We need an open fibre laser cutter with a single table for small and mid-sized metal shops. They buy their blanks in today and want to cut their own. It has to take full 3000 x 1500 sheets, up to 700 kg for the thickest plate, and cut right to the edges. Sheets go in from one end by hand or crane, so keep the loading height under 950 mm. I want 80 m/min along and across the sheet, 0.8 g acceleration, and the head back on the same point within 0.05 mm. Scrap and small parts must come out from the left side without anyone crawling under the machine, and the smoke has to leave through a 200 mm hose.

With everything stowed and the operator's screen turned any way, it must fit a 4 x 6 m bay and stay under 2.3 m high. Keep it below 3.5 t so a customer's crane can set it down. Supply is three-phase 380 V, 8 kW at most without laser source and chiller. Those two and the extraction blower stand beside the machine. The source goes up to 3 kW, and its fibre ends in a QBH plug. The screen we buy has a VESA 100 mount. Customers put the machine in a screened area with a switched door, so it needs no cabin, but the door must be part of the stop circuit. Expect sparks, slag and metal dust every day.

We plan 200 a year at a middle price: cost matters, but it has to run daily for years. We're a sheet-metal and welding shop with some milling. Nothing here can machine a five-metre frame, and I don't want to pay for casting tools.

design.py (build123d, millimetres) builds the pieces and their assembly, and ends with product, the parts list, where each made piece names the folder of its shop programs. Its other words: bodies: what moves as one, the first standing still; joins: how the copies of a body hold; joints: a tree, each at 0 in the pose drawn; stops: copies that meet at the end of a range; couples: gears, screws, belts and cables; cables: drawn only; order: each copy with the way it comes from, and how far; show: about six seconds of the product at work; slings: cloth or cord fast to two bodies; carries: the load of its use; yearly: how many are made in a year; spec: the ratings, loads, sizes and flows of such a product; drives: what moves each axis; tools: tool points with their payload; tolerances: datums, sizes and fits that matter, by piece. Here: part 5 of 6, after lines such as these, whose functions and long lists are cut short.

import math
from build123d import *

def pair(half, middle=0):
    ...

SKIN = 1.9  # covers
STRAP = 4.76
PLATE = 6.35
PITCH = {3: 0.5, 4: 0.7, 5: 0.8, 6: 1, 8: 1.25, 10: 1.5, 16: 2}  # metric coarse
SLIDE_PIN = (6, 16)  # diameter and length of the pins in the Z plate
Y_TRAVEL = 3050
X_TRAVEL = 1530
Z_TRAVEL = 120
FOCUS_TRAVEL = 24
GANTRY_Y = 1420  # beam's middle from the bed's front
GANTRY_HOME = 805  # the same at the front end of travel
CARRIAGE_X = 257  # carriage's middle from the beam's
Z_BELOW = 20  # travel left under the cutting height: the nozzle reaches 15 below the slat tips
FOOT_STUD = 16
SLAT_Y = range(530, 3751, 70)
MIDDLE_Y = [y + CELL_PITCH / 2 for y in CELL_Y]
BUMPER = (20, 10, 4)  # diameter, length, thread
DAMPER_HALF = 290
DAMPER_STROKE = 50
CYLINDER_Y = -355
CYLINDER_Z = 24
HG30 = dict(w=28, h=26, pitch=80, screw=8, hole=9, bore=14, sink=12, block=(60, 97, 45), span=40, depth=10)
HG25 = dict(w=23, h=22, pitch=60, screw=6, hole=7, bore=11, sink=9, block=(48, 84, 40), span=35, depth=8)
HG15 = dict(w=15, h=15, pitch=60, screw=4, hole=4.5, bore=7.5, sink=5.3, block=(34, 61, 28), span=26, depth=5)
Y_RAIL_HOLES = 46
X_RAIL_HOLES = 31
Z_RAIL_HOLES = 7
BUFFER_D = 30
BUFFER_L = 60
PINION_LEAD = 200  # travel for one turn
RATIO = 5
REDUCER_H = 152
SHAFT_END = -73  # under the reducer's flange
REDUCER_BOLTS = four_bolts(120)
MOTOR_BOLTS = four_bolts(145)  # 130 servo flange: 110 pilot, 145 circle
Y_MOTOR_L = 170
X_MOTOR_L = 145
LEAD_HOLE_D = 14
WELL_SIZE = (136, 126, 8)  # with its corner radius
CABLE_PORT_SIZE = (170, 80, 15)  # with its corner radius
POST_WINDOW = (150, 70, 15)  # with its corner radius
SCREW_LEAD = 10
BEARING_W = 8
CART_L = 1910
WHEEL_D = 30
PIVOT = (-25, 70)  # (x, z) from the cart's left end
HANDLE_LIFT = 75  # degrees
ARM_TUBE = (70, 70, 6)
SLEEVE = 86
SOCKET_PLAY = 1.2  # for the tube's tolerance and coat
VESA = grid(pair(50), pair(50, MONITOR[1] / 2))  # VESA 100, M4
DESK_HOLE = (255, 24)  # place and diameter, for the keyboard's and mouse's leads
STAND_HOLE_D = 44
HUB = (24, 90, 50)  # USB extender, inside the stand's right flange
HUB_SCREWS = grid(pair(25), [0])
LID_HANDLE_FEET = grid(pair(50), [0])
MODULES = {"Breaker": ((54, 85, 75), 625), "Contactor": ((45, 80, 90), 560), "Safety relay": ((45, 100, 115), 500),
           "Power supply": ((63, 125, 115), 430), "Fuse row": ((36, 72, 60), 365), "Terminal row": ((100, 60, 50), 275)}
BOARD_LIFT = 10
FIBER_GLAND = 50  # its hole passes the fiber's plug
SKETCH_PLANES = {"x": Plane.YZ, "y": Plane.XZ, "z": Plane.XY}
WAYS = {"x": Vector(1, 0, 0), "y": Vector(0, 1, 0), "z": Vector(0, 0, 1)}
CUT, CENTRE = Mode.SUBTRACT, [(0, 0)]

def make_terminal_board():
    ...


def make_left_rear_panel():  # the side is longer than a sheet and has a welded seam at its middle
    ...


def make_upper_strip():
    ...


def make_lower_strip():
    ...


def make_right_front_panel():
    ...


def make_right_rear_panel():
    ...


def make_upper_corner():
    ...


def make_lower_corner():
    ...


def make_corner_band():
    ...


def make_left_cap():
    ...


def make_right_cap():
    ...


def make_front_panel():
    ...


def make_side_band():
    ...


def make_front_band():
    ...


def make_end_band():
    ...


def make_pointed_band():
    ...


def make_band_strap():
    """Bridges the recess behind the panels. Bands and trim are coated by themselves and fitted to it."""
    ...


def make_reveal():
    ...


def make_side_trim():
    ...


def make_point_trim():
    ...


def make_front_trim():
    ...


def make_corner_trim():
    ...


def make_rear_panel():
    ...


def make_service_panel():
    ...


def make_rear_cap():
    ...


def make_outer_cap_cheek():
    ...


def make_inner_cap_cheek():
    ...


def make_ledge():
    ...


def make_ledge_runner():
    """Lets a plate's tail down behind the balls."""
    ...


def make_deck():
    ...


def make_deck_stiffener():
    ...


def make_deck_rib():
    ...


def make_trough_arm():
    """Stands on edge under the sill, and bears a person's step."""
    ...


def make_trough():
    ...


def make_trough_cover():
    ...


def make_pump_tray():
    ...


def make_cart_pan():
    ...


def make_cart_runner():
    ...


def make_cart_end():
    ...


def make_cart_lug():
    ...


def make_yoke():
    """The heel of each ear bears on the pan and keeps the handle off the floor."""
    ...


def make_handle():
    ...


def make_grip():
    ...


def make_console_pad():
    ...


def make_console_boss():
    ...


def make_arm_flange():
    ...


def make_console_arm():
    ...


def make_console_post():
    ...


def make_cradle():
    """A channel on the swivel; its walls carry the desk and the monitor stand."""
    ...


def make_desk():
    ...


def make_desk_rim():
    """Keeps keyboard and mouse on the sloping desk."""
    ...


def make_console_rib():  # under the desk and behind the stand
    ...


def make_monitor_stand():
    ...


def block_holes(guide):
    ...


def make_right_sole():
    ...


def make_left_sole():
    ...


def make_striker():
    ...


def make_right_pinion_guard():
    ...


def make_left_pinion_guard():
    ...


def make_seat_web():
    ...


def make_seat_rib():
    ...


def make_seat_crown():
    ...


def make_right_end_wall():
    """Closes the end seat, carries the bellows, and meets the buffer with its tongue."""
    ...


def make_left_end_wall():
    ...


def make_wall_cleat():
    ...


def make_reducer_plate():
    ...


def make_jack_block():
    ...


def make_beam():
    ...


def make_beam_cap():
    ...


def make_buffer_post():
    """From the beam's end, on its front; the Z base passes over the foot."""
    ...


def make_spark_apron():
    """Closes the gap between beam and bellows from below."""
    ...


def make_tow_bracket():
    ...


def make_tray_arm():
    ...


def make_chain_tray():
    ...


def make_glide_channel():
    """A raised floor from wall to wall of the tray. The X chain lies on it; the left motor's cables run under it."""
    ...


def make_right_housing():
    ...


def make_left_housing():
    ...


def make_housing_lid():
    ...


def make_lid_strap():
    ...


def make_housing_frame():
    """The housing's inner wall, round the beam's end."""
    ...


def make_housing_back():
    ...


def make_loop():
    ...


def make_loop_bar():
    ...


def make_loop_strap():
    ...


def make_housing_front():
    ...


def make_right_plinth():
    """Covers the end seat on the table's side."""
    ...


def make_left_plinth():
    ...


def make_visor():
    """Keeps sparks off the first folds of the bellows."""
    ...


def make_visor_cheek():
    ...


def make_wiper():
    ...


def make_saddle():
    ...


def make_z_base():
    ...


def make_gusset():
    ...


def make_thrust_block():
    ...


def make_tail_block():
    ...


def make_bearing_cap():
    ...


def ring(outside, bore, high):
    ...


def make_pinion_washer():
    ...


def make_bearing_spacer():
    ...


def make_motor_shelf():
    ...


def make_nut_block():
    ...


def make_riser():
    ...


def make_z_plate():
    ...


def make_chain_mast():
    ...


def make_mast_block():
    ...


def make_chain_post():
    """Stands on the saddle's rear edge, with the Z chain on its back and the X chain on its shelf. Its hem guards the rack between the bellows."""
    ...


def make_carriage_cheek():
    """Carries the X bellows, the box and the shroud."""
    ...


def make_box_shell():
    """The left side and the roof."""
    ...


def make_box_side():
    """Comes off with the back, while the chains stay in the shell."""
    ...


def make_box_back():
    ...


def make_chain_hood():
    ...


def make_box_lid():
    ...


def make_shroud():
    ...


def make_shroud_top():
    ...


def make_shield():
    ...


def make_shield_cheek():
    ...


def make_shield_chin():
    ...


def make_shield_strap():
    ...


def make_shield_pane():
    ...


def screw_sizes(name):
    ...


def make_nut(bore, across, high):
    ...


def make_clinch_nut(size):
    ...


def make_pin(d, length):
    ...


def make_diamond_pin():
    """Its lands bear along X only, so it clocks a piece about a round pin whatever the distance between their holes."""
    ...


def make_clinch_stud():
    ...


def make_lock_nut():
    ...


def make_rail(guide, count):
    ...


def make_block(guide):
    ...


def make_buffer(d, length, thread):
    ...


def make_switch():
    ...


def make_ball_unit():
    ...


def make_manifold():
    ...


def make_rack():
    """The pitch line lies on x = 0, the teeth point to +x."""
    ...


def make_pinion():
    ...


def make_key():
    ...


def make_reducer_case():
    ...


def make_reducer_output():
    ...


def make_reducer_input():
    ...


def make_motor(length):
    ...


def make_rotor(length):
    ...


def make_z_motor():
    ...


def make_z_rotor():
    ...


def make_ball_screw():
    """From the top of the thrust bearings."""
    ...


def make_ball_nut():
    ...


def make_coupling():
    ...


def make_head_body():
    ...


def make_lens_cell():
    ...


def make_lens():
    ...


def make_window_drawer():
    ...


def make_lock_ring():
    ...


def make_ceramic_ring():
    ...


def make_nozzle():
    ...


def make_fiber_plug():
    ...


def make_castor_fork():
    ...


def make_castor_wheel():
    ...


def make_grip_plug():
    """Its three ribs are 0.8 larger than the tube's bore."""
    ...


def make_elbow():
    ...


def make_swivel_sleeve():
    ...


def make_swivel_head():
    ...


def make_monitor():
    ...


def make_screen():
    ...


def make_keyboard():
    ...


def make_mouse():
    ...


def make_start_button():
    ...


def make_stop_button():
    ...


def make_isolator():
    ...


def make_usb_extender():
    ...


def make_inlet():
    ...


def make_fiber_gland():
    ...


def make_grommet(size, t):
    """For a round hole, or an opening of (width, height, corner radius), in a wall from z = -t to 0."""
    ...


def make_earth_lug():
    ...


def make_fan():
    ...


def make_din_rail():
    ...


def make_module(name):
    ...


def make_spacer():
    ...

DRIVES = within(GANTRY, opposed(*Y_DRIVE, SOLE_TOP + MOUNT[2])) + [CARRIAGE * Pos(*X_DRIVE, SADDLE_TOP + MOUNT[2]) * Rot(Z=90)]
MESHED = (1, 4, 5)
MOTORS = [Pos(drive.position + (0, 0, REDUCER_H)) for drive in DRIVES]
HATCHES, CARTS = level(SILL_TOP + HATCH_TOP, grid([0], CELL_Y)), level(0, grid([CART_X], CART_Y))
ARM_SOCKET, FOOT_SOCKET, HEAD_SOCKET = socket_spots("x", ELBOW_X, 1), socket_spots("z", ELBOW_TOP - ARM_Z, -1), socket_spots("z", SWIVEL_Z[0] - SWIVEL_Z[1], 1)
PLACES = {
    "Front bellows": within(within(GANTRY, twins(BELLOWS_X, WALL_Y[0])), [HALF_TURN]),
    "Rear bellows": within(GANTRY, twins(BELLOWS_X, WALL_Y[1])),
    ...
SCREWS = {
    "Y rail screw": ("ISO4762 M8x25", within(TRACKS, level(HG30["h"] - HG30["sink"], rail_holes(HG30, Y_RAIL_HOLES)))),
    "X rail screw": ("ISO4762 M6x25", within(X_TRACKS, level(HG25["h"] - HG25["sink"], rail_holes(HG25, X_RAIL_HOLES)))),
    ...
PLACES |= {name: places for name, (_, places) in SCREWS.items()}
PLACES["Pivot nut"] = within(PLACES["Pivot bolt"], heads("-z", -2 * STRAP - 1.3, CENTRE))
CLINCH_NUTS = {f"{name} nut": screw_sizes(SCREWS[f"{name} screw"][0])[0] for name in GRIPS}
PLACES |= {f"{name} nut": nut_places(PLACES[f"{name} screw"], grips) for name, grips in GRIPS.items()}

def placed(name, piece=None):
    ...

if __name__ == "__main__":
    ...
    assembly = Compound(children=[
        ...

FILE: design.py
        *placed("DIN rail", make_din_rail()),  # DIN rail
        *placed("Breaker", make_module("Breaker")),  # Breaker
        *placed("Contactor", make_module("Contactor")),  # Contactor
        *placed("Safety relay", make_module("Safety relay")),  # Safety relay
        *placed("Power supply", make_module("Power supply")),  # Power supply
        *placed("Fuse row", make_module("Fuse row")),  # Fuse row
        *placed("Terminal row", make_module("Terminal row")),  # Terminal row
        *placed("Board spacer", make_spacer()),  # Board spacer
        *placed("Terminal board", make_terminal_board()),  # Terminal board
        *placed("Isolator", make_isolator()),  # Isolator
        *placed("Cable gland", make_inlet()),  # Cable gland
        *placed("Guard socket", make_inlet()),  # Guard socket
        *placed("Network socket", make_inlet()),  # Network socket
        *placed("Hose union", make_inlet()),  # Hose union
        *placed("Fiber gland", make_fiber_gland()),  # Fiber gland
        *placed("Fiber gland nut", make_nut(FIBER_GLAND, 60, 6)),  # Fiber gland nut
        *placed("Service panel", make_service_panel()),  # Service panel
        *placed("Filter fan", make_fan()),  # Filter fan
        *placed("Earth lug", make_earth_lug()),  # Earth lug
        *placed("Port grommet", make_grommet(CABLE_PORT_SIZE, SKIN)),  # Port grommet
        *placed("Well grommet", make_grommet(WELL_SIZE, 2 * SKIN)),  # Well grommet
        *placed("Beam grommet", make_grommet(LEAD_HOLE_D, PLATE)),  # Beam grommet
        *placed("Post grommet", make_grommet(POST_WINDOW, STRAP)),  # Post grommet
        *placed("Desk grommet", make_grommet(DESK_HOLE[1], SKIN)),  # Desk grommet
        *placed("Stand grommet", make_grommet(STAND_HOLE_D, SKIN)),  # Stand grommet
        *placed("Panel nut", make_nut(22, 26, 5)),  # Panel nut
        *placed("Left rear panel", make_left_rear_panel()),  # Left rear panel
        *placed("Upper strip", make_upper_strip()),  # Upper strip
        *placed("Lower strip", make_lower_strip()),  # Lower strip
        *placed("Right front panel", make_right_front_panel()),  # Right front panel
        *placed("Right rear panel", make_right_rear_panel()),  # Right rear panel
        *placed("Upper corner", make_upper_corner()),  # Upper corner
        *placed("Lower corner", make_lower_corner()),  # Lower corner
        *placed("Corner band", make_corner_band()),  # Corner band
        *placed("Corner trim", make_corner_trim()),  # Corner trim
        *placed("Side trim", make_side_trim()),  # Side trim
        *placed("Point trim", make_point_trim()),  # Point trim
        *placed("Front trim", make_front_trim()),  # Front trim
        *placed("Side band", make_side_band()),  # Side band
        *placed("Pointed band", make_pointed_band()),  # Pointed band
        *placed("Front band", make_front_band()),  # Front band
        *placed("End band", make_end_band()),  # End band
        *placed("Band strap", make_band_strap()),  # Band strap
        *placed("Band stud", make_clinch_stud()),  # Band stud
        *placed("Band nut", make_nut(4, 7, 3.2)),  # Band nut
        *placed("Reveal", make_reveal()),  # Reveal
        *placed("Front panel", make_front_panel()),  # Front panel
        *placed("Left cap", make_left_cap()),  # Left cap
        *placed("Right cap", make_right_cap()),  # Right cap
        *placed("Rear panel", make_rear_panel()),  # Rear panel
        *placed("Rear cap", make_rear_cap()),  # Rear cap
        *placed("Outer cap cheek", make_outer_cap_cheek()),  # Outer cap cheek
        *placed("Inner cap cheek", make_inner_cap_cheek()),  # Inner cap cheek
        *placed("Ledge", make_ledge()),  # Ledge
        *placed("Ledge runner", make_ledge_runner()),  # Ledge runner
        *placed("Ball unit", make_ball_unit()),  # Ball unit
        *placed("Deck", make_deck()),  # Deck
        *placed("Deck stiffener", make_deck_stiffener()),  # Deck stiffener
        *placed("Deck rib", make_deck_rib()),  # Deck rib
        *placed("Trough arm", make_trough_arm()),  # Trough arm
        *placed("Trough", make_trough()),  # Trough
        *placed("Trough cover", make_trough_cover()),  # Trough cover
        *placed("Pump tray", make_pump_tray()),  # Pump tray
        *placed("Cart pan", make_cart_pan()),  # Cart pan
        *placed("Cart lug", make_cart_lug()),  # Cart lug
        *placed("Yoke", make_yoke()),  # Yoke
        *placed("Handle", make_handle()),  # Handle
        *placed("Cart runner", make_cart_runner()),  # Cart runner
        *placed("Cart end", make_cart_end()),  # Cart end
        *placed("Grip", make_grip()),  # Grip
        *placed("Grip plug", make_grip_plug()),  # Grip plug
        *placed("Castor fork", make_castor_fork()),  # Castor fork
        *placed("Castor wheel", make_castor_wheel()),  # Castor wheel
        *placed("Console pad", make_console_pad()),  # Console pad
        *placed("Console boss", make_console_boss()),  # Console boss
        *placed("Arm flange", make_arm_flange()),  # Arm flange
        *placed("Console arm", make_console_arm()),  # Console arm
        *placed("Elbow", make_elbow()),  # Elbow
        *placed("Console post", make_console_post()),  # Console post
        *placed("Swivel sleeve", make_swivel_sleeve()),  # Swivel sleeve
        *placed("Swivel head", make_swivel_head()),  # Swivel head
        *placed("Cradle", make_cradle()),  # Cradle
        *placed("Desk", make_desk()),  # Desk
        *placed("Desk rim", make_desk_rim()),  # Desk rim
        *placed("Monitor stand", make_monitor_stand()),  # Monitor stand
        *placed("Monitor", make_monitor()),  # Monitor
        *placed("Screen", make_screen()),  # Screen
        *placed("Console rib", make_console_rib()),  # Console rib
        *placed("Keyboard", make_keyboard()),  # Keyboard
        *placed("Mouse", make_mouse()),  # Mouse
        *placed("USB extender", make_usb_extender()),  # USB extender
        *placed("Start button", make_start_button()),  # Start button
        *placed("Stop button", make_stop_button()),  # Stop button
        *placed("Y rail", make_rail(HG30, Y_RAIL_HOLES)),  # Y rail
        *placed("Y block", make_block(HG30)),  # Y block
        *placed("X rail", make_rail(HG25, X_RAIL_HOLES)),  # X rail
        *placed("X block", make_block(HG25)),  # X block
        *placed("Z rail", make_rail(HG15, Z_RAIL_HOLES)),  # Z rail
        *placed("Z block", make_block(HG15)),  # Z block
        *placed("Rack", make_rack()),  # Rack
        *placed("Reducer plate", make_reducer_plate()),  # Reducer plate
        *placed("Reducer case", make_reducer_case()),  # Reducer case
        *placed("Reducer input", make_reducer_input()),  # Reducer input
        *placed("Reducer output", make_reducer_output()),  # Reducer output
        *placed("Key", make_key()),  # Key
        *placed("Pinion", make_pinion()),  # Pinion
        *placed("Pinion washer", make_pinion_washer()),  # Pinion washer
        *placed("Jack block", make_jack_block()),  # Jack block
        *placed("Y motor", make_motor(Y_MOTOR_L)),  # Y motor
        *placed("Y rotor", make_rotor(Y_MOTOR_L)),  # Y rotor
        *placed("X motor", make_motor(X_MOTOR_L)),  # X motor
        *placed("X rotor", make_rotor(X_MOTOR_L)),  # X rotor
        *placed("Buffer", make_buffer(BUFFER_D, BUFFER_L, 6)),  # Buffer
        *placed("Buffer post", make_buffer_post()),  # Buffer post
        *placed("Limit switch", make_switch()),  # Limit switch
        *placed("Oil manifold", make_manifold()),  # Oil manifold
        *placed("Right sole", make_right_sole()),  # Right sole
        *placed("Left sole", make_left_sole()),  # Left sole
        *placed("Tow bracket", make_tow_bracket()),  # Tow bracket
        *placed("Right housing", make_right_housing()),  # Right housing
        *placed("Left housing", make_left_housing()),  # Left housing
        *placed("Right plinth", make_right_plinth()),  # Right plinth
        *placed("Left plinth", make_left_plinth()),  # Left plinth
        *placed("Right pinion guard", make_right_pinion_guard()),  # Right pinion guard
        *placed("Left pinion guard", make_left_pinion_guard()),  # Left pinion guard
        *placed("Spark apron", make_spark_apron()),  # Spark apron
        *placed("Striker", make_striker()),  # Striker
        *placed("Seat web", make_seat_web()),  # Seat web
        *placed("Seat rib", make_seat_rib()),  # Seat rib
        *placed("Seat crown", make_seat_crown()),  # Seat crown
        *placed("Right end wall", make_right_end_wall()),  # Right end wall
        *placed("Left end wall", make_left_end_wall()),  # Left end wall
        *placed("Wall cleat", make_wall_cleat()),  # Wall cleat
        *placed("Beam", make_beam()),  # Beam
        *placed("Beam pin", make_pin(8, 30)),  # Beam pin
        *placed("Beam cap", make_beam_cap()),  # Beam cap
        *placed("Tray arm", make_tray_arm()),  # Tray arm
        *placed("Chain tray", make_chain_tray()),  # Chain tray
        *placed("Glide channel", make_glide_channel()),  # Glide channel
        *placed("Housing frame", make_housing_frame()),  # Housing frame
        *placed("Housing back", make_housing_back()),  # Housing back
        *placed("Loop", make_loop()),  # Loop
        *placed("Loop bar", make_loop_bar()),  # Loop bar
        *placed("Loop strap", make_loop_strap()),  # Loop strap
        *placed("Housing front", make_housing_front()),  # Housing front
        *placed("Housing lid", make_housing_lid()),  # Housing lid
        *placed("Lid strap", make_lid_strap()),  # Lid strap
        *placed("Visor", make_visor()),  # Visor
        *placed("Visor cheek", make_visor_cheek()),  # Visor cheek
        *placed("Wiper", make_wiper()),  # Wiper
        *placed("Saddle", make_saddle()),  # Saddle
        *placed("Z base", make_z_base()),  # Z base
        *placed("Z plate", make_z_plate()),  # Z plate
        *placed("Chain mast", make_chain_mast()),  # Chain mast
        *placed("Mast block", make_mast_block()),  # Mast block
        *placed("Chain post", make_chain_post()),  # Chain post
        *placed("Box shell", make_box_shell()),  # Box shell
        *placed("Box back", make_box_back()),  # Box back
        *placed("Shroud", make_shroud()),  # Shroud
        *placed("Shield", make_shield()),  # Shield
        *placed("Shield chin", make_shield_chin()),  # Shield chin
        *placed("Gusset", make_gusset()),  # Gusset
        *placed("Riser", make_riser()),  # Riser
        *placed("Saddle pin", make_pin(8, 30)),  # Saddle pin
        *placed("Riser pin", make_pin(*SLIDE_PIN)),  # Riser pin
        *placed("Head pin", make_pin(*SLIDE_PIN)),  # Head pin

        *placed("Diamond pin", make_diamond_pin()),  # Diamond pin
        *placed("Thrust block", make_thrust_block()),  # Thrust block
        *placed("Bearing cap", make_bearing_cap()),  # Bearing cap
        *placed("Bearing spacer", make_bearing_spacer()),  # Bearing spacer
        *placed("Ball screw", make_ball_screw()),  # Ball screw
        *placed("Thrust bearing outer", ring(28, 17.3, BEARING_W)),  # Thrust bearing outer
        *placed("Thrust bearing inner", ring(17.1, 12, BEARING_W)),  # Thrust bearing inner
        *placed("Tail bearing outer", ring(26, 15.3, BEARING_W)),  # Tail bearing outer
        *placed("Tail bearing inner", ring(15.1, 10, BEARING_W)),  # Tail bearing inner
        *placed("Tail block", make_tail_block()),  # Tail block
        *placed("Lock nut", make_lock_nut()),  # Lock nut
        *placed("Coupling", make_coupling()),  # Coupling
        *placed("Motor shelf", make_motor_shelf()),  # Motor shelf
        *placed("Z motor", make_z_motor()),  # Z motor
        *placed("Z rotor", make_z_rotor()),  # Z rotor
        *placed("Nut block", make_nut_block()),  # Nut block
        *placed("Ball nut", make_ball_nut()),  # Ball nut
        *placed("Z stop", make_buffer(10, 15, 4)),  # Z stop
        *placed("Head body", make_head_body()),  # Head body
        *placed("Lock ring", make_lock_ring()),  # Lock ring
        *placed("Ceramic ring", make_ceramic_ring()),  # Ceramic ring
        *placed("Nozzle", make_nozzle()),  # Nozzle
        *placed("Lens cell", make_lens_cell()),  # Lens cell
        *placed("Lens", make_lens()),  # Lens
        *placed("Window drawer", make_window_drawer()),  # Window drawer
        *placed("Fiber plug", make_fiber_plug()),  # Fiber plug
        *placed("Carriage cheek", make_carriage_cheek()),  # Carriage cheek
        *placed("Box side", make_box_side()),  # Box side
        *placed("Box lid", make_box_lid()),  # Box lid
        *placed("Chain hood", make_chain_hood()),  # Chain hood
        *placed("Shroud top", make_shroud_top()),  # Shroud top
        *placed("Shield cheek", make_shield_cheek()),  # Shield cheek
        *placed("Shield strap", make_shield_strap()),  # Shield strap
        *placed("Shield pane", make_shield_pane()),  # Shield pane
        *placed("Y rail screw"),  # Y rail screw
        *placed("X rail screw"),  # X rail screw
        *placed("Z rail screw"),  # Z rail screw
        *placed("Y rack screw"),  # Y rack screw
        *placed("X rack screw"),  # X rack screw
        *placed("Seat screw"),  # Seat screw
        *placed("Seat set screw"),  # Seat set screw
        *placed("Clamp screw"),  # Clamp screw
        *placed("Stop screw"),  # Stop screw
        *placed("Switch screw"),  # Switch screw
        *placed("Hatch screw"),  # Hatch screw
        *placed("Cylinder screw"),  # Cylinder screw
        *placed("Piston screw"),  # Piston screw
        *placed("Unit screw"),  # Unit screw
        *placed("DIN screw"),  # DIN screw
        *placed("Cabinet screw"),  # Cabinet screw
        *placed("Lid handle screw"),  # Lid handle screw
        *placed("Earth screw"),  # Earth screw
        *placed("Service screw"),  # Service screw
        *placed("Board screw"),  # Board screw
        *placed("Fan screw"),  # Fan screw
        *placed("Side panel screw"),  # Side panel screw
        *placed("Front panel screw"),  # Front panel screw
        *placed("Stud screw"),  # Stud screw
        *placed("Rear cap screw"),  # Rear cap screw
        *placed("Ledge screw"),  # Ledge screw
        *placed("Ball unit screw"),  # Ball unit screw
        *placed("Deck screw"),  # Deck screw
        *placed("Trough screw"),  # Trough screw
        *placed("Trough cover screw"),  # Trough cover screw
        *placed("Castor screw"),  # Castor screw
        *placed("Pivot bolt"),  # Pivot bolt
        *placed("Arm bolt"),  # Arm bolt
        *placed("Socket screw"),  # Socket screw
        *placed("Socket set screw"),  # Socket set screw
        *placed("Extender screw"),  # Extender screw
        *placed("Swivel screw"),  # Swivel screw
        *placed("Monitor screw"),  # Monitor screw
        *placed("Y block screw"),  # Y block screw
        *placed("X block screw"),  # X block screw
        *placed("Z block screw"),  # Z block screw
        *placed("Wall screw"),  # Wall screw
        *placed("Beam bolt"),  # Beam bolt
        *placed("Apron screw"),  # Apron screw
        *placed("Buffer post screw"),  # Buffer post screw
        *placed("Beam cap screw"),  # Beam cap screw
        *placed("Reducer screw"),  # Reducer screw
        *placed("Pinion screw"),  # Pinion screw
        *placed("Mount screw"),  # Mount screw
        *placed("Jack block screw"),  # Jack block screw
        *placed("Jack screw"),  # Jack screw
        *placed("Motor screw"),  # Motor screw
        *placed("Manifold screw"),  # Manifold screw
        *placed("Tow screw"),  # Tow screw
        *placed("Plinth screw"),  # Plinth screw
        *placed("Housing screw"),  # Housing screw
        *placed("Cleat screw"),  # Cleat screw
        *placed("Loop screw"),  # Loop screw
        *placed("Lid screw"),  # Lid screw
        *placed("Guard screw"),  # Guard screw
        *placed("Tray arm screw"),  # Tray arm screw
        *placed("Tray screw"),  # Tray screw
        *placed("Tray end screw"),  # Tray end screw
        *placed("Visor screw"),  # Visor screw
        *placed("Y bellows screw"),  # Y bellows screw
        *placed("X bellows screw"),  # X bellows screw
        *placed("Y chain screw"),  # Y chain screw
        *placed("X chain screw"),  # X chain screw
        *placed("Z chain screw"),  # Z chain screw
        *placed("Z base bolt"),  # Z base bolt
        *placed("Gusset screw"),  # Gusset screw
        *placed("Bearing block screw"),  # Bearing block screw
        *placed("Bearing cap screw"),  # Bearing cap screw
        *placed("Z motor screw"),  # Z motor screw
        *placed("Ball nut screw"),  # Ball nut screw
        *placed("Nut block screw"),  # Nut block screw
        *placed("Head screw"),  # Head screw
        *placed("Mast screw"),  # Mast screw
        *placed("Post screw"),  # Post screw
        *placed("Cheek screw"),  # Cheek screw
        *placed("Box screw"),  # Box screw
        *placed("Back screw"),  # Back screw
        *placed("Shroud screw"),  # Shroud screw
        *placed("Shield screw"),  # Shield screw
        *placed("Pivot nut", make_nut(8, 13, 9.2)),  # Pivot nut
        *placed("Hatch nut", make_clinch_nut(6)),  # Hatch nut
        *placed("Cylinder nut", make_clinch_nut(5)),  # Cylinder nut
        *placed("Unit nut", make_clinch_nut(5)),  # Unit nut
        *placed("DIN nut", make_clinch_nut(5)),  # DIN nut
        *placed("Earth nut", make_clinch_nut(5)),  # Earth nut
        *placed("Fan nut", make_clinch_nut(4)),  # Fan nut
        *placed("Service nut", make_clinch_nut(4)),  # Service nut
        *placed("Rear cap nut", make_clinch_nut(4)),  # Rear cap nut
        *placed("Ledge nut", make_clinch_nut(5)),  # Ledge nut
        *placed("Deck nut", make_clinch_nut(5)),  # Deck nut
        *placed("Castor nut", make_clinch_nut(5)),  # Castor nut
        *placed("Swivel nut", make_clinch_nut(6)),  # Swivel nut
        *placed("Guard nut", make_clinch_nut(5)),  # Guard nut
        *placed("Tray nut", make_clinch_nut(4)),  # Tray nut
        *placed("Tray end nut", make_clinch_nut(4)),  # Tray end nut
        *placed("Trough cover nut", make_clinch_nut(5)),  # Trough cover nut
        *placed("X bellows nut", make_clinch_nut(4)),  # X bellows nut
        *placed("Box nut", make_clinch_nut(4)),  # Box nut
        *placed("Shroud nut", make_clinch_nut(4)),  # Shroud nut
        *placed("Back nut", make_clinch_nut(4)),  # Back nut
        *placed("Y chain nut", make_clinch_nut(5)),  # Y chain nut
        *placed("X chain nut", make_clinch_nut(5)),  # X chain nut
        *placed("Z chain nut", make_clinch_nut(5)),  # Z chain nut
    ])


# ---------------------------------------------------------------- pieces

S235, DC01, ALLOY, SHEET_ALLOY = "mild steel S235", "steel DC01", "aluminium 6061-T6", "aluminium 5052-H32"
WHITE, SILVER, GREY, DARK, BLACK = "#d6d8dc paint", "#a3a5a8 paint", "#606466 paint", "#202426 paint", "#222224 paint"
MADE = {
    (S235, DARK): "Foot plate, Leg, Nose sill, Front sill, Rear sill, Strut, Side beam, Cross member, Middle member, Table bar, Front carrier, Rear carrier, "
                  "Panel rail, Front rail, Panel stud, Ledge bearer, Deck bearer, Bellows bracket, Hopper end, Hopper side, Front duct, Rear duct, Roof gable, "
                  "Duct cap, Duct outlet, Spigot, Duct floor, Duct hatch, Trough arm, Trough, Cart pan, Console pad, Console boss, Tow bracket, Chain post, Wiper, "
                  "Table post, Ridge seat, Stop heel, Notch plate, Cart hood, Cart guide, Cart stop, Air conduit, Zone floor, Trough cover, Pump tray, "
                  "Electrics floor, Left cabinet side, Right cabinet side, Cabinet rim, Valve floor",
    (S235, GREY): "Cart runner, Cart end, Cart lug, Yoke, Handle, Grip, Tray arm",
    (S235, SILVER): "Table side, Table end, Side trim, Point trim, Front trim, Corner trim, Deck, Deck stiffener, Loop, Arm flange, Console arm, Console post, "
                    "Deck rib, Cabinet lid, Loop bar, Shield strap",
    (S235, WHITE): "Right sole, Left sole, Seat web, Seat rib, Seat crown, Striker, Right pinion guard, Left pinion guard, Right end wall, Left end wall, "
                   "Lid strap, Cradle, Console rib, Glide channel, Desk rim, Wall cleat, Loop strap",
    (S235, BLACK): "Ledge, Ledge runner",
    (S235, "steel"): "Rail seat",
    # Slats, ridge caps and duct roofs have no coat: their black is the rolling scale
    (S235, "blackened steel"): "Slat, Ridge cap, Duct roof, Stop block, Reducer plate, Jack block, Pinion washer, Bearing cap, Bearing spacer",
    ("brass C360", "brass"): "Rail clamp",
    ("galvanised steel DX51D", "zinc steel"): "Damper",
    (DC01, WHITE): "Left rear panel, Upper strip, Lower strip, Right front panel, Right rear panel, Upper corner, Lower corner, Reveal, Front panel, Left cap, "
                   "Right cap, Rear panel, Rear cap, Outer cap cheek, Inner cap cheek, Desk, Monitor stand, Right housing, Left housing, Housing frame, "
                   "Housing back, Right plinth, Left plinth, Chain tray, Box shell, Box side, Box back, Box lid, Chain hood, Shroud, Shroud top, "
                   "Housing lid, Service panel, Band strap",
    (DC01, SILVER): "Shield, Shield cheek, Shield chin",
    (DC01, BLACK): "Corner band, Side band, Pointed band, Front band, End band, Housing front, Visor, Visor cheek, Spark apron",
    ("aluminium 6063-T6", "aluminium"): "Beam",
    (ALLOY, "aluminium"): "Saddle, Z base, Gusset, Thrust block, Tail block, Motor shelf, Nut block, Riser, Z plate, Buffer post, Mast block",
    (SHEET_ALLOY, "aluminium"): "Beam cap, Carriage cheek, Chain mast",
    ("acrylic", "black plastic"): "Shield pane",
    ("FR4", "green plastic"): "Terminal board",
}


def bought(name, material, finish, grams, threads=()):
    return {"bought": name, "material": material, "finish": finish, "grams": grams, **({"threads": list(threads)} if threads else {})}


def threads(axis, spots, d, start, end, male=False, pitch=None):
    at = lambda spot, w: tuple(SKETCH_PLANES[axis].from_local_coords(spot) + WAYS[axis] * w)
    return [{"male": male, "d": d, "pitch": pitch or PITCH[d], "from": at(spot, start), "to": at(spot, end)} for spot in spots]


def block_threads(guide):
    return threads("z", block_holes(guide), guide["screw"], guide["block"][2], guide["block"][2] - guide["depth"])


def barrel(reach):
    return threads("z", CENTRE, 22, 0, -reach, True, 1.5)


GUIDES = {"Y": "linear guide HGR30 with HGH30CA blocks", "X": "linear guide HGR25 with HGH25CA blocks", "Z": "linear guide HGR15 with HGH15CA blocks"}
RACK_SET = "helical rack and pinion set, module 2, 30 teeth, grade 6, hardened and ground"
REDUCER = "planetary reducer 5:1, size 100, 3 arcmin, sealed, with clamp hub"
Y_SERVO = "AC servo motor 1.5 kW, 7.2 N m, 2000 rpm, 380 V 4.7 A, 23-bit encoder"
X_SERVO = "AC servo motor 1 kW, 4.8 N m, 2000 rpm, 380 V 3.4 A, 23-bit encoder"
Z_SERVO = "AC servo motor 400 W, 1.27 N m, 3000 rpm, 220 V 2.8 A, 23-bit encoder, 24 V brake"
BALL_SCREW = "ball screw 1610, C5, with flanged nut"
CUTTING_HEAD = "autofocus laser cutting head 3 kW, f 100 / 150, with focus servo motor and capacitive height sensor"
CYLINDER = "compact pneumatic cylinder, 25 bore, 50 stroke, with rod scraper and FKM seals for 150 C"
CASTOR, SWIVEL = "low fixed castor, 30 steel roller, 100 kg", "support arm swivel 70 x 70, with friction brake and stops"
DISPLAY = "monitor 21.5 inch, 24 V 25 W, VESA 100"
SOCKET_WALL = ARM_TUBE[0] / 2 + SOCKET_PLAY
BOUGHT = {
    "Levelling foot": bought("levelling foot M16, pad 100, 20 kN", "steel", "blackened steel", 510, threads("z", CENTRE, FOOT_STUD, 15, 80, True)),
    "Foot nut": {"bought": "ISO4035 M16", "finish": "blackened steel"},
    "Y rail": bought(GUIDES["Y"], "steel", "steel", 16400),
    "Y block": bought(GUIDES["Y"], "steel", "steel", 880, block_threads(HG30)),
    "X rail": bought(GUIDES["X"], "steel", "steel", 5970),
    "X block": bought(GUIDES["X"], "steel", "steel", 510, block_threads(HG25)),
    "Z rail": bought(GUIDES["Z"], "steel", "steel", 610),
    "Z block": bought(GUIDES["Z"], "steel", "steel", 180, block_threads(HG15)),
    "Rack": bought(RACK_SET, "steel", "steel", 7400),
    "Pinion": bought(RACK_SET, "steel", "steel", 720),
    "Key": bought("parallel key DIN 6885 A 6 x 6 x 36", "steel", "steel", 10),
    "Reducer case": bought(REDUCER, "steel", SILVER, 4200, threads("z", REDUCER_BOLTS, 8, 0, 14) + threads("z", MOTOR_BOLTS, 8, REDUCER_H, REDUCER_H - 20)),
    "Reducer output": bought(REDUCER, "steel", "steel", 1600, threads("z", CENTRE, 8, SHAFT_END, SHAFT_END + 19)),
    "Reducer input": bought(REDUCER, "steel", "steel", 450),
    "Y motor": bought(Y_SERVO, "steel", "black paint", 6200),
    "Y rotor": bought(Y_SERVO, "steel", "steel", 2200),
    "X motor": bought(X_SERVO, "steel", "black paint", 5000),
    "X rotor": bought(X_SERVO, "steel", "steel", 1700),
    "Z motor": bought(Z_SERVO, "steel", "black paint", 1300),
    "Z rotor": bought(Z_SERVO, "steel", "steel", 400),
    "Ball screw": bought(BALL_SCREW, "steel", "steel", 390, threads("z", CENTRE, 12, 3, 14, True, 1)),
    "Ball nut": bought(BALL_SCREW, "steel", "steel", 230),
    "Coupling": bought("disc coupling with clamp hubs, 10 and 14, 6 N m", "aluminium", "aluminium", 80),
    **dict.fromkeys(("Thrust bearing outer", "Thrust bearing inner"), {"bought": "angular contact ball bearing 7001, 12 x 28 x 8", "material": "steel", "finish": "steel"}),
    **dict.fromkeys(("Tail bearing outer", "Tail bearing inner"), {"bought": "BEARING 6000"}),
    "Lock nut": bought("bearing lock nut RN12, M12 x 1, with locking set screw", "steel", "blackened steel", 15, threads("z", CENTRE, 12, 0, 8, False, 1)),
    "Pivot nut": {"bought": "ISO7040 M8"},
    "Panel nut": bought("panel nut M22 x 1.5", "brass", "chrome", 10, threads("z", CENTRE, 22, 0, 5, False, 1.5)),
    "Buffer": bought("polyurethane buffer 30 x 60, 85 Shore A, with M6 stud", "TPU", "#d9a521 plastic", 55, threads("z", CENTRE, 6, 0, -6, True)),
    "Z stop": bought("rubber stop 10 x 15 with M4 stud", "rubber NBR", "black rubber", 2, threads("z", CENTRE, 4, 0, -6, True)),
    "Cart bumper": bought("rubber bumper 20 x 10 with M4 stud", "rubber NBR", "black rubber", 8, threads("z", CENTRE, BUMPER[2], 0, -6, True)),
    "Grout": bought("steel-filled epoxy chocking resin, poured", "epoxy", "grey plastic", 900),
    "Damper bush": bought("flanged bush of graphite bronze 6 x 10 x 10", "bronze", "brass", 5),
    **dict.fromkeys(("Beam pin", "Saddle pin"), {"bought": "ISO2338 8x30"}),
    **dict.fromkeys(("Riser pin", "Head pin"), {"bought": "ISO2338 6x16"}),
    "Diamond pin": bought("diamond locating pin 6 x 16 with collar, shank m6, hardened and ground", "steel", "steel", 3),
    "Band stud": {"bought": "STUD M4x10", "finish": "zinc steel"},
    "Band nut": {"bought": "ISO4032 M4", "finish": "zinc steel"},
    "Limit switch": bought("inductive proximity sensor 24 V, NPN, normally closed, 4 mm on all metals, with turnable face", "PBT-GF30", "#e07b1a plastic", 25),
    "Oil manifold": bought("oil metering manifold, five outlets, with blanking plugs", "brass", "brass", 190),
    "Ball unit": bought("ball transfer unit 25.4, two-hole flange", "steel", "chrome", 170),
    "Damper cylinder": bought(CYLINDER, "aluminium", "aluminium", 300),
    "Damper piston": bought(CYLINDER, "steel", "chrome", 90, threads("y", [(0, CYLINDER_Z)], 6, -DAMPER_HALF - CYLINDER_Y, -DAMPER_HALF - CYLINDER_Y - 14)),
    "Head body": bought(CUTTING_HEAD, "aluminium", "#55575b paint", 3100),
    "Lens cell": bought(CUTTING_HEAD, "aluminium", "black paint", 50),
    "Lens": bought(CUTTING_HEAD, "glass", "clear", 12),
    "Window drawer": bought(CUTTING_HEAD, "aluminium", "aluminium", 60),
    "Lock ring": bought(CUTTING_HEAD, "steel", "blackened steel", 80),
    "Ceramic ring": bought(CUTTING_HEAD, "ceramic", "white plastic", 25),
    "Nozzle": bought(CUTTING_HEAD, "copper", "copper", 45),
    "Fiber plug": bought("water-cooled QBH plug of the delivery fiber", "steel", "chrome", 250),
    "Front bellows": bought("folded way cover of flame-retardant fabric, 100 folds, 300 to 3650 long, with steel end frames, front", "fabric", "#1c1c1e fabric", 1900),
    "Rear bellows": bought("folded way cover of flame-retardant fabric, 100 folds, 300 to 3650 long, with steel end frames, rear", "fabric", "#1c1c1e fabric", 1900),
    "Left bellows": bought("folded way cover of flame-retardant fabric, 42 folds, 67 to 1680 long, with steel end frames, left", "fabric", "#1c1c1e fabric", 2200),
    "Right bellows": bought("folded way cover of flame-retardant fabric, 42 folds, 67 to 1680 long, with steel end frames, right", "fabric", "#1c1c1e fabric", 2200),
    "Cable drag chain Y": bought("energy chain 48 x 124, R 220, with strain-relief end brackets", "PA6-GF30", "black plastic", 4500),
    "Cable drag chain X": bought("energy chain 48 x 124, R 165, with strain-relief end brackets", "PA6-GF30", "black plastic", 3500),
    "Cable drag chain Z": bought("energy chain 38 x 64, R 220, with strain-relief end brackets", "PA6-GF30", "black plastic", 1300),
    "Castor fork": bought(CASTOR, "steel", "zinc steel", 105),
    "Castor wheel": bought(CASTOR, "steel", "steel", 130),
    "Grip plug": bought("ribbed end plug for tube 20 x 2", "TPE", "dark grey plastic", 3),
    "Elbow": bought("support arm elbow 70 x 70", "aluminium", SILVER, 2100,
                    threads("z", ARM_SOCKET, 6, -SLEEVE / 2, -SOCKET_WALL) + threads("x", FOOT_SOCKET, 6, SLEEVE / 2, SOCKET_WALL)),
    "Swivel sleeve": bought(SWIVEL, "aluminium", SILVER, 1000, threads("x", HEAD_SOCKET, 6, SLEEVE / 2, SOCKET_WALL)),
    "Swivel head": bought(SWIVEL, "aluminium", SILVER, 1500),
    "Monitor": bought(DISPLAY, "ABS", "black plastic", 3200, threads("z", VESA, 4, 0, 10)),
    "Screen": bought(DISPLAY, "acrylic", "#e8ecf0 plastic", 130),
    "Keyboard": bought("USB keyboard with rubber feet", "ABS", "black plastic", 800),
    "Mouse": bought("USB mouse", "ABS", "black plastic", 100),
    "Start button": bought("push button 22 mm, green, 24 V", "PA6", "#8fd0a0 plastic", 40, barrel(12)),
    "Stop button": bought("emergency stop button 22 mm, two break contacts", "PA6", "#c0202a plastic", 60, barrel(12)),
    "Isolator": bought("lockable main switch in an IP65 housing, three poles, 400 V 32 A", "PA6", "#c0202a plastic", 350, barrel(12)),
    "Cable gland": bought("cable gland M22 with strain relief", "brass", "chrome", 70, barrel(12)),
    "Guard socket": bought("panel socket M22, six poles, 24 V, for the guard door's switch and the warning lamp", "brass", "chrome", 50, barrel(12)),
    "Network socket": bought("RJ45 panel socket M22, IP65", "PA6", "black plastic", 25, barrel(12)),
    "USB extender": bought("USB 2.0 extender over Cat 6, receiver with four sockets", "aluminium", "black paint", 150, threads("x", HUB_SCREWS, 4, HUB[0] / 2, HUB[0] / 2 - 8)),
    "Entry plate": bought("snap-in membrane grommet plate IP54 for 24 cables of 3 to 12", "rubber EPDM", "black rubber", 45),
    "Cabinet gasket": bought("self-adhesive EPDM foam strip 25 x 4, cut to length", "foam", "black rubber", 40),
    "Lid handle": bought("bow handle 100, M5", "aluminium", "aluminium", 60, threads("z", LID_HANDLE_FEET, 5, 0, 12)),
    "Hose union": bought("bulkhead hose union M22, 30 bar, cleaned for oxygen", "brass", "chrome", 70, barrel(12)),
    "Fiber gland": bought("split cable gland M50 with strain relief", "PA6", "black plastic", 90, threads("z", CENTRE, FIBER_GLAND, 0, -14, True, 1.5)),
    "Fiber gland nut": bought("gland nut M50 x 1.5", "PA6", "black plastic", 8, threads("z", CENTRE, FIBER_GLAND, 0, 6, False, 1.5)),
    "Earth lug": bought("crimped ring lug M5 with serrated washer", "copper", "zinc steel", 2),
    **{f"{name} grommet": {"bought": size, "material": "rubber EPDM", "finish": "black rubber"} for name, size in (
        ("Beam", f"grommet {LEAD_HOLE_D}"), ("Desk", f"grommet {DESK_HOLE[1]}"), ("Stand", f"grommet {STAND_HOLE_D}"),
        *[(place, f"grommet strip, cut to length for the {place.lower()}") for place in ("Port", "Well", "Post")])},
    "Filter fan": bought("filter fan 24 V 5 W, 150 square, IP54", "ABS", "grey plastic", 400),
    "Servo drive": bought("servo drive 380 V, 5.4 A, 14 A peak, safe torque off, dynamic braking", "aluminium", "dark grey plastic", 2700),
    "Z servo drive": bought("servo drive 220 V, 2.8 A, 10 A peak, safe torque off, dynamic braking, 24 V brake output", "aluminium", "dark grey plastic", 1100),
    "Computer": bought("fanless industrial computer 24 V 60 W with motion card", "aluminium", "aluminium", 3000),
    "Height controller": bought("capacitive height controller and focus driver 24 V 30 W", "aluminium", "black paint", 600),
    "Gas valves": bought("cutting gas block: two solenoid valves, check valves, proportional valve 0 to 1 MPa, 24 V", "aluminium", "aluminium", 3500),
    "Air valves": bought("filter regulator with three 5/2 solenoid valves 24 V", "aluminium", "aluminium", 900),
    "Oil pump": bought("timed lubrication pump 2 l, 24 V 20 W", "PA6", "#d8c890 plastic", 3400),
    "DIN rail": bought("top-hat rail 35 x 7.5", "steel", "zinc steel", 210),
    "Breaker": bought("circuit breaker C16, three poles", "PA6", "white plastic", 350),
    "Contactor": bought("contactor 400 V 32 A, coil 24 V, with mirror contact", "PA6", "grey plastic", 400),
    "Safety relay": bought("two-channel safety relay 24 V with monitored reset, four instant and three delayed contacts", "PA6", "yellow plastic", 380),
    "Power supply": bought("power supply 220 V to 24 V 10 A, fused", "aluminium", "aluminium", 1000),
    "Fuse row": bought("row of six fuse terminals 24 V, with fuses of 1 to 4 A", "PA6", "grey plastic", 110),
    "Terminal row": bought("row of terminals with neutral and earth terminals", "PA6", "grey plastic", 250),
    "Board spacer": bought("hexagon spacer M3 x 10, male and female", "brass", "brass", 2, threads("z", CENTRE, 3, 0, -5, True) + threads("z", CENTRE, 3, BOARD_LIFT, 3)),
}
PIECES = {name: {"folder": name.lower().replace(" ", "_"), "material": material, "finish": finish}
          for (material, finish), names in MADE.items() for name in names.split(", ")}
PIECES |= BOUGHT | {name: {"bought": size, "finish": "zinc steel" if "7380" in size else "blackened steel"} for name, (size, _) in SCREWS.items()}
PIECES |= {name: {"bought": f"CLINCH M{size}", "finish": "zinc steel"} for name, size in CLINCH_NUTS.items()}


# ---------------------------------------------------------------- bodies and joins

def copies(names, part=1, of=1):
    """The copies of these pieces, or one of so many equal shares of each. "Leg-2" and "Leg-2..4" name some only."""
    found = []
    for name in names.split(", "):
        piece, _, numbers = name.partition("-")
        span = [int(n) for n in numbers.split("..")] if numbers else [len(PLACES[piece]) * (part - 1) // of + 1, len(PLACES[piece]) * part // of]
        found += [f"{piece}-{n}" for n in range(span[0], span[-1] + 1)]
    return found


def place_of(copy):
    piece, _, number = copy.partition("-")
    return PLACES[piece][int(number) - 1]


def each(names, others, how="weld", part=1, of=1):
    """Joins each copy to each of the others."""
    return [[a, b, how] for a in copies(names, part, of) for b in copies(others, part, of)]


def shared(names, others, of, how="weld"):
    """The same within each of so many like groups."""
    return [join for part in range(1, of + 1) for join in each(names, others, how, part, of)]


def nearest(names, others, how="weld"):
    return [[a, min(copies(others), key=lambda b: (place_of(a).position - place_of(b).position).length), how] for a in copies(names)]


DRIVE_NAMES = ("Y right", "Y left", "X")
BODIES = {
    "bed": copies("Side beam"),
    "gantry": copies(
        "Beam, Y block, Right sole, Left sole, Seat web, Seat rib, Seat crown, Right end wall, Left end wall, Beam cap, X rail, Rack-5, Reducer plate-1..2, "
        "Reducer case-1..2, Jack block-1..2, Y motor, Buffer-5..6, Limit switch-5..6, Oil manifold-1..2, Tow bracket, Tray arm, Chain tray, Glide channel, "
        "Right housing, Left housing, Housing frame, Housing back, Loop, Housing front, Housing lid, Lid strap, Right plinth, Left plinth, Visor, Wiper, Front bellows, "
        "Rear bellows, Cable drag chain X, X rail screw, X rack screw, Switch screw-9..12, Y block screw, Wall screw, Beam bolt, Beam cap screw, "
        "Reducer screw-1..8, Mount screw-1..8, Jack block screw-1..4, Jack screw-1..2, Motor screw-1..8, Manifold screw-1..4, Tow screw, Plinth screw, "
        "Housing screw, Guard screw, Tray arm screw, Tray screw, Visor screw, X bellows screw-1..4, Y chain screw-3..4, X chain screw-1..2, "
        "Striker, Right pinion guard, Left pinion guard, Guard nut, Spark apron, Apron screw, Buffer post, Buffer post screw, Lid screw, Tray nut, "
        "Tray end screw, Tray end nut, Y chain nut-3..4, X chain nut-1..2, Well grommet, Beam grommet, Earth lug-3, Earth screw-3, "
        "Rail clamp-25..32, Clamp screw-25..32, Beam pin, Wall cleat, Cleat screw, Loop bar, Loop strap, Loop screw, Visor cheek"),
    "carriage": copies(
        "Saddle, X block, Z base, Gusset, Z rail, Thrust block, Tail block, Bearing cap, Thrust bearing outer, Tail bearing outer, Motor shelf, Z motor, Z stop, "
        "Reducer plate-3, Reducer case-3, Jack block-3, X motor, Limit switch-7..8, Oil manifold-3, Chain post, Carriage cheek, Box shell, Box side, Box back, "
        "Box lid, Chain hood, Shroud, Shroud top, Shield, Shield cheek, Shield chin, Shield pane, Cable drag chain Z, Z rail screw, Switch screw-13..16, "
        "X block screw, Reducer screw-9..12, Mount screw-9..12, Jack block screw-5..6, Jack screw-3, Motor screw-9..12, Manifold screw-5..6, "
        "X bellows screw-5..8, X chain screw-3..4, Z chain screw-1..2, Z base bolt, Gusset screw, Bearing block screw, Bearing cap screw, Z motor screw, "
        "Post screw, Cheek screw, Box screw, Back screw, Shroud screw, Left bellows, Right bellows, X bellows nut, Box nut, Shroud nut, Back nut, "
        "X chain nut-3..4, Z chain nut-1..2, Post grommet, Earth lug-4, Earth screw-4, Saddle pin, Shield strap, Shield screw"),
    "slide": copies("Z plate, Z block, Riser, Nut block, Ball nut, Chain mast, Head body, Lens-2, Window drawer, Lock ring, Ceramic ring, Nozzle, Fiber plug, "
                    "Z block screw, Ball nut screw, Nut block screw, Head screw, Mast screw, Z chain screw-3..4, Z chain nut-3..4, Earth lug-5, Earth screw-5, "
                    "Mast block, Riser pin, Head pin, Diamond pin"),
    "focus lens": copies("Lens cell, Lens-1"),
    "Z screw": copies("Ball screw, Thrust bearing inner, Tail bearing inner, Bearing spacer, Lock nut, Coupling, Z rotor"),
    **{f"{name} pinion": copies("Reducer output, Key, Pinion, Pinion washer, Pinion screw", k, 3) for k, name in enumerate(DRIVE_NAMES, 1)},
    **{f"{name} rotor": [rotor, f"Reducer input-{k}"] for k, (name, rotor) in enumerate(zip(DRIVE_NAMES, copies("Y rotor, X rotor")), 1)},
    "console": copies("Swivel head, Cradle, Desk, Monitor stand, Monitor, Screen, Keyboard, Mouse, Start button, Stop button-1, Panel nut-12..14, "
                      "Swivel screw, Swivel nut, Monitor screw, Console rib, Desk grommet, Stand grommet, Desk rim, USB extender, Extender screw"),
    **{f"damper {k}": copies("Damper piston, Damper, Piston screw", k, 3) for k in (1, 2, 3)},
    **{f"cart {k}": copies("Cart pan, Cart runner, Cart end, Cart lug, Castor fork, Castor screw, Castor nut", k, 3) for k in (1, 2, 3)},
    **{f"handle {k}": copies("Yoke, Handle, Grip, Grip plug, Pivot bolt, Pivot nut", k, 3) for k in (1, 2, 3)},
    **{f"wheel {k}": [wheel] for k, wheel in enumerate(copies("Castor wheel"), 1)},
}
CLINCHED = {
    "Front duct": "Hatch nut-1..8", "Rear duct": "Hatch nut-9..12", "Electrics floor": "Unit nut-1..12, DIN nut, Earth nut-1, Fan nut-1..4",
    "Left cabinet side": "Fan nut-5..8", "Valve floor": "Unit nut-13..16", "Pump tray": "Unit nut-17..18", "Right rear panel": "Trough cover nut-4..6",
    "Rear panel": "Service nut, Rear cap nut, Earth nut-2", "Trough-2": "Y chain nut-1..2, Trough cover nut-1..3", "Tow bracket": "Y chain nut-3..4", "Cradle": "Swivel nut",
    "Right pinion guard": "Guard nut-1..2", "Left pinion guard": "Guard nut-3..4", "Housing back-1": "Tray end nut-3..4", "Housing back-2": "Tray end nut-1..2",
    "Chain tray": "Tray nut", "Glide channel": "X chain nut-1..2", "Chain post": "X chain nut-3..4, Z chain nut-1..2", "Chain mast": "Z chain nut-3..4", "Box back": "Back nut",
    **{copy: ", ".join(copies(nuts, k, len(PLACES[sheet]))) for sheet, nuts in (
        ("Duct hatch", "Cylinder nut"), ("Ledge bearer", "Ledge nut"), ("Deck bearer", "Deck nut"), ("Cart pan", "Castor nut"),
        ("Carriage cheek", "Box nut, Shroud nut, X bellows nut")) for k, copy in enumerate(copies(sheet), 1)},
}
STUDDED = {"Side band": "Band stud-1..8", "Pointed band": "Band stud-9..14", "Corner band": "Band stud-15..18", "Front band": "Band stud-19..24", "End band": "Band stud-25..28"}
LINED = {
    "Electrics floor": "Entry plate", "Right rear panel": "Port grommet", "Chain post": "Post grommet", "Desk": "Desk grommet",
    "Monitor stand": "Stand grommet", **dict(zip(copies("Beam cap, Housing back"), copies("Beam grommet, Well grommet"))),
}
JOINS = [
    *nearest("Foot plate", "Leg"), *nearest("Leg, Strut, Stop heel, Bellows bracket, Console pad, Panel stud-1..2", "Side beam"),
    *nearest("Nose sill, Front sill, Rear sill, Panel stud-3..4", "Leg"), *nearest("Front sill", "Leg-2, Leg-5"), *nearest("Rear sill", "Leg-3, Leg-6"),
    *nearest("Strut-1, Strut-3", "Front sill"), *nearest("Strut-2, Strut-4", "Rear sill"),
    *each("Cross member-1", "Leg-1, Leg-4"), *each("Cross member-2", "Front sill"), *each("Cross member-3", "Leg-2, Leg-5"), *each("Cross member-4", "Rear sill"),
    *each("Cross member-5", "Leg-3, Leg-6"), *each("Cross member-6..8, Middle member, Front rail-1", "Side beam"), *each("Front rail-2", "Nose sill"),
    *nearest("Panel rail-1, Panel rail-3", "Side beam"), *nearest("Panel rail-2, Panel rail-4", "Front sill"), *nearest("Panel rail-2, Panel rail-4", "Rear sill"),
    *nearest("Panel stud-5..12", "Cross member-5, Cross member-8"), *each("Console pad", "Nose sill-1, Console boss"),
    *each("Trough arm-1..2, Cart stop-1..2", "Front sill-1"), *each("Trough arm-3..5, Cart stop-3", "Rear sill-1"),
    *each("Table side", "Table bar, Table end, Middle member-3"), *each("Table bar", "Cross member-7"), *each("Table end", "Middle member-3"),
    *nearest("Table post", "Table side"), *nearest("Table post, Ridge seat", "Middle member"), *shared("Ridge cap", "Ridge seat", 6, "rests"),
    *each("Front carrier", "Table bar, Middle member-1..2"), *each("Rear carrier", "Middle member-2, Table end"),
    *each("Ledge runner", "Ledge"), *each("Ledge bearer", "Cross member-6..7"), *each("Deck bearer, Electrics floor", "Middle member-3, Cross member-8"), *each("Valve floor", "Cross member-4..5"),
    *each("Left cabinet side, Right cabinet side", "Electrics floor, Cabinet rim"), *each("Cabinet rim", "Electrics floor"), *each("Cabinet gasket", "Cabinet rim", "glue"),
    *each("Front duct", "Cross member-1..3, Duct cap, Rear duct, Zone floor-1..2, Roof gable-1..4, Air conduit-1"),
    *each("Rear duct", "Cross member-3..5, Duct outlet, Duct floor, Zone floor-3, Roof gable-5..6, Air conduit-2..3"), *shared("Duct roof", "Roof gable", 3, "rests"),
    *each("Spigot", "Duct outlet"), *nearest("Hopper side", "Side beam"), *each("Hopper end-1", "Cross member-7"), *nearest("Hopper end-2..6", "Middle member"),
    *shared("Hopper side", "Hopper end", 3), *shared("Notch plate", "Hopper end", 6), *shared("Hopper side, Hopper end, Cart guide", "Cart hood", 3),
    *shared("Grout", "Rail seat", 4, "glue"), *nearest("Grout", "Side beam", "glue"),
    *[join for k, y in enumerate(SLAT_Y, 1) for join in each(f"Slat-{k}", "Front carrier" if y < MIDDLE_Y[1] else "Rear carrier", "rests")],
    *each("Lower strip, Upper strip", "Left rear panel, Band strap-1..4"), *each("Band strap-5..7", "Left rear panel"),
    *each("Band strap-8..10", "Upper corner, Lower corner"), *each("Band strap-10..14, Reveal, Right cap", "Front panel"), *each("Upper corner", "Left cap"),
    # Trim and black fronts are coated by themselves and bonded on by structural tape
    *each("Side trim", "Side band, Pointed band", "glue"), *each("Point trim", "Pointed band", "glue"), *each("Front trim", "Front band, End band", "glue"),
    *each("Corner trim", "Corner band, Front band", "glue"), *shared("Housing front", "Loop bar", 2, "glue"),
    *shared("Outer cap cheek, Inner cap cheek", "Rear cap", 2), *each(", ".join(MODULES), "DIN rail", "snap"),
    *shared("Cart runner, Cart end, Cart lug", "Cart pan", 3), *shared("Yoke, Grip", "Handle", 3), *shared("Grip plug", "Grip", 3, "press"),
    *each("Console arm", "Arm flange"), *each("Desk, Monitor stand", "Cradle"), *each("Desk rim", "Desk"), *each("Keyboard, Mouse", "Desk", "rests"),
    *each("Seat web-1, Seat rib-1..2, Striker-1..2, Right pinion guard", "Right sole"), *each("Seat web-2, Seat rib-3..4, Striker-3..4, Left pinion guard", "Left sole"),
    *shared("Seat rib", "Seat web", 2), *shared("Seat web, Seat rib", "Seat crown", 2),
    *each("Housing frame-1, Housing back-1, Loop strap-1..2, Wall cleat-3", "Right housing"), *each("Wall cleat-1", "Right plinth"),
    *each("Housing frame-2, Housing back-2, Loop strap-3..4, Wall cleat-4", "Left housing"), *each("Wall cleat-2", "Left plinth"),
    *shared("Loop strap", "Housing frame", 2), *shared("Loop bar", "Loop", 2), *shared("Visor cheek", "Visor", 2),
    *shared("Housing back", "Housing frame", 2), *each("Glide channel", "Chain tray"),
    *each("Lid strap-1..2", "Right housing"), *each("Lid strap-3..4", "Left housing"), *each("Deck stiffener, Deck rib", "Deck"),
    *each("Console rib-1..2", "Desk, Cradle"), *each("Console rib-3..4", "Monitor stand"),
    *nearest("Y rotor, X rotor", "Reducer input", "clamp"), *each("Ball screw, Z rotor", "Coupling", "clamp"),
    *each("Fiber plug", "Head body", "snap"),  # a bayonet
    *each("Tail bearing inner", "Ball screw", "press"),
    *nearest("Beam pin", "Seat crown", "press"), *each("Saddle pin", "Saddle", "press"), *each("Riser pin, Head pin, Diamond pin", "Z plate", "press"),
    *each("Chain hood", "Box shell"), *each("Box back", "Box side"),
    *each("Shroud top", "Shroud"), *each("Shield cheek, Shield chin", "Shield"), *each("Shield strap", "Shield cheek"),
    *each("Shield pane", "Shield", "glue"),  # by foam tape
    *[join for sheet, nuts in (CLINCHED | STUDDED).items() for join in each(nuts, sheet, "press")],
    *[join for sheet, grommets in LINED.items() for join in each(grommets, sheet, "snap")],
]


# ---------------------------------------------------------------- joints and drives

UP, DOWN, RIGHT, LEFT, BACK, FRONT = (0, 0, 1), (0, 0, -1), (1, 0, 0), (-1, 0, 0), (0, 1, 0), (0, -1, 0)


def joint(name, kind, on, moves, place, axis, span=None, **more):
    return {"name": name, "type": kind, "on": on, "moves": moves, "at": tuple(place.position), "axis": axis, **({"range": span} if span else {}), **more}


DRIVE_CARRIERS = ("gantry", "gantry", "carriage")
JOINTS = [
    joint("Y", "slide", "bed", "gantry", PLACES["Y block"][0], BACK, (GANTRY_HOME - GANTRY_Y, GANTRY_HOME - GANTRY_Y + Y_TRAVEL)),
    joint("X", "slide", "gantry", "carriage", PLACES["X block"][0], RIGHT, pair(X_TRAVEL / 2, -CARRIAGE_X)),
    joint("Z", "slide", "carriage", "slide", PLACES["Z block"][0], UP, (-Z_BELOW, Z_TRAVEL - Z_BELOW)),
    joint("focus", "slide", "slide", "focus lens", PLACES["Lens cell"][0], UP, pair(FOCUS_TRAVEL / 2)),
    joint("Z screw", "hinge", "carriage", "Z screw", PLACES["Ball screw"][0], UP),
    *[joint(f"{name} {part}", "hinge", on, f"{name} {part}", place, UP)
      for part, places in (("pinion", DRIVES), ("rotor", MOTORS)) for name, on, place in zip(DRIVE_NAMES, DRIVE_CARRIERS, places)],
    joint("console", "hinge", "bed", "console", PLACES["Swivel head"][0], UP, pair(90), holds_by=copies("Swivel sleeve, Swivel head")),
    *[joint(f"damper {k}", "slide", "bed", f"damper {k}", place * Pos(0, 0, CYLINDER_Z), BACK, (0, DAMPER_STROKE)) for k, place in enumerate(PLACES["Damper piston"], 1)],
    # The carts roll freely on the floor, between the guides under their hoods
    *[joint(f"cart {k}", "slide", "bed", f"cart {k}", place, LEFT, (0, CART_L + 50), comes_out=True, lifts_off=True) for k, place in enumerate(CARTS, 1)],
    *[joint(f"handle {k}", "hinge", f"cart {k}", f"handle {k}", place * Pos(PIVOT[0], 0, PIVOT[1]), BACK, (0, HANDLE_LIFT), holds_by="hand") for k, place in enumerate(CARTS, 1)],
    *[joint(f"wheel {k}", "hinge", f"cart {(k + 3) // 4}", f"wheel {k}", place * Pos(0, 0, WHEEL_D / 2), BACK) for k, place in enumerate(PLACES["Castor wheel"], 1)],
]
COUPLES = [
    *[{"follows": f"{name} pinion", "drive": name[0], "ratio": way * 360 / PINION_LEAD, "between": [f"Pinion-{k}", f"Rack-{rack}"], "unit": True}
      for k, (name, rack, way) in enumerate(zip(DRIVE_NAMES, MESHED, (1, -1, -1)), 1)],
    *[{"follows": f"{name} rotor", "drive": f"{name} pinion", "ratio": RATIO, "between": [f"Reducer input-{k}", f"Reducer output-{k}"], "unit": True}
      for k, name in enumerate(DRIVE_NAMES, 1)],
    {"follows": "Z screw", "drive": "Z", "ratio": -360 / SCREW_LEAD, "between": ["Ball screw-1", "Ball nut-1"], "unit": True},
]
# Thrust is motor torque x 5 x 0.95 over the pinion's radius, for both motors together on Y; on Z, torque x 2 pi x 0.9 over the lead.
# At 0.8 g, rotors and friction included, Y asks 3660 N, X 1020 N and Z 520 N.
AXIS_DRIVES = [
    {"joint": "Y", "by": ["Y motor-1", "Y rotor-1"], "rated": 2150, "peak": 6400, "speed": 1333},  # the left motor, kept in step by the control, gives half of it
    {"joint": "X", "by": ["X motor-1", "X rotor-1"], "rated": 715, "peak": 2140, "speed": 1333},
    {"joint": "Z", "by": ["Z motor-1", "Z rotor-1"], "rated": 715, "peak": 2140, "speed": 500, "brake": True},
    {"joint": "focus", "by": ["Head body-1", "Lens cell-1"], "rated": 30, "peak": 60, "speed": 100},  # by the motor inside the head
    *[{"joint": f"damper {k}", "by": copies("Damper cylinder, Damper piston", k, 3), "rated": 220, "peak": 290, "speed": 200} for k in (1, 2, 3)],
]


# ---------------------------------------------------------------- order of assembly

def by_ways(these, way, travel):
    """Without a way, each copy comes along its own axis, as a screw does."""
    ways = {}
    for copy in these:
        ways.setdefault(way or tuple(round(v, 6) for v in Plane(place_of(copy)).z_dir), []).append(copy)
    return [{"put": alike, "from": toward, "travel": travel} for toward, alike in ways.items()]


def put(names, way=UP, travel=300, part=1, of=1):
    """A step for each piece named."""
    return [step for name in names.split(", ") for step in by_ways(copies(name, part, of), way, travel)]


def fasten(names, part=1, of=1):
    return [step for name in names.split(", ") for step in put(name, None, screw_sizes(SCREWS[name.partition("-")[0]][0])[1] + 3, part, of)]


def led(names, *path):
    return [{"put": copies(names), "path": list(path)}]


def together(names, way=UP, travel=300, part=1, of=1):
    return [{"put": copies(names, part, of), "from": way, "travel": travel}]


def group(name, steps, way=UP, travel=400, path=None):
    return [{"group": name, "steps": steps}, {"put": ["@" + name], **({"path": path} if path else {"from": way, "travel": travel})}]


def clinched(names, way=UP, travel=300):
    """These sheets come with their nuts pressed in."""
    steps = []
    for name in names.split(", "):
        steps += group(name.lower().replace("-", " ") + " with nuts", put(name) + by_ways(copies(CLINCHED[name]), None, 5), way, travel)
    return steps


def studded(names, way):
    """These bands come with their studs pressed in from the face."""
    return [step for name in names.split(", ") for step in group(name.lower(), put(name) + put(STUDDED[name], way, 15), way, 200)]


def threaded(name):
    return [{"put": copies(name), "in_place": "threaded"}]
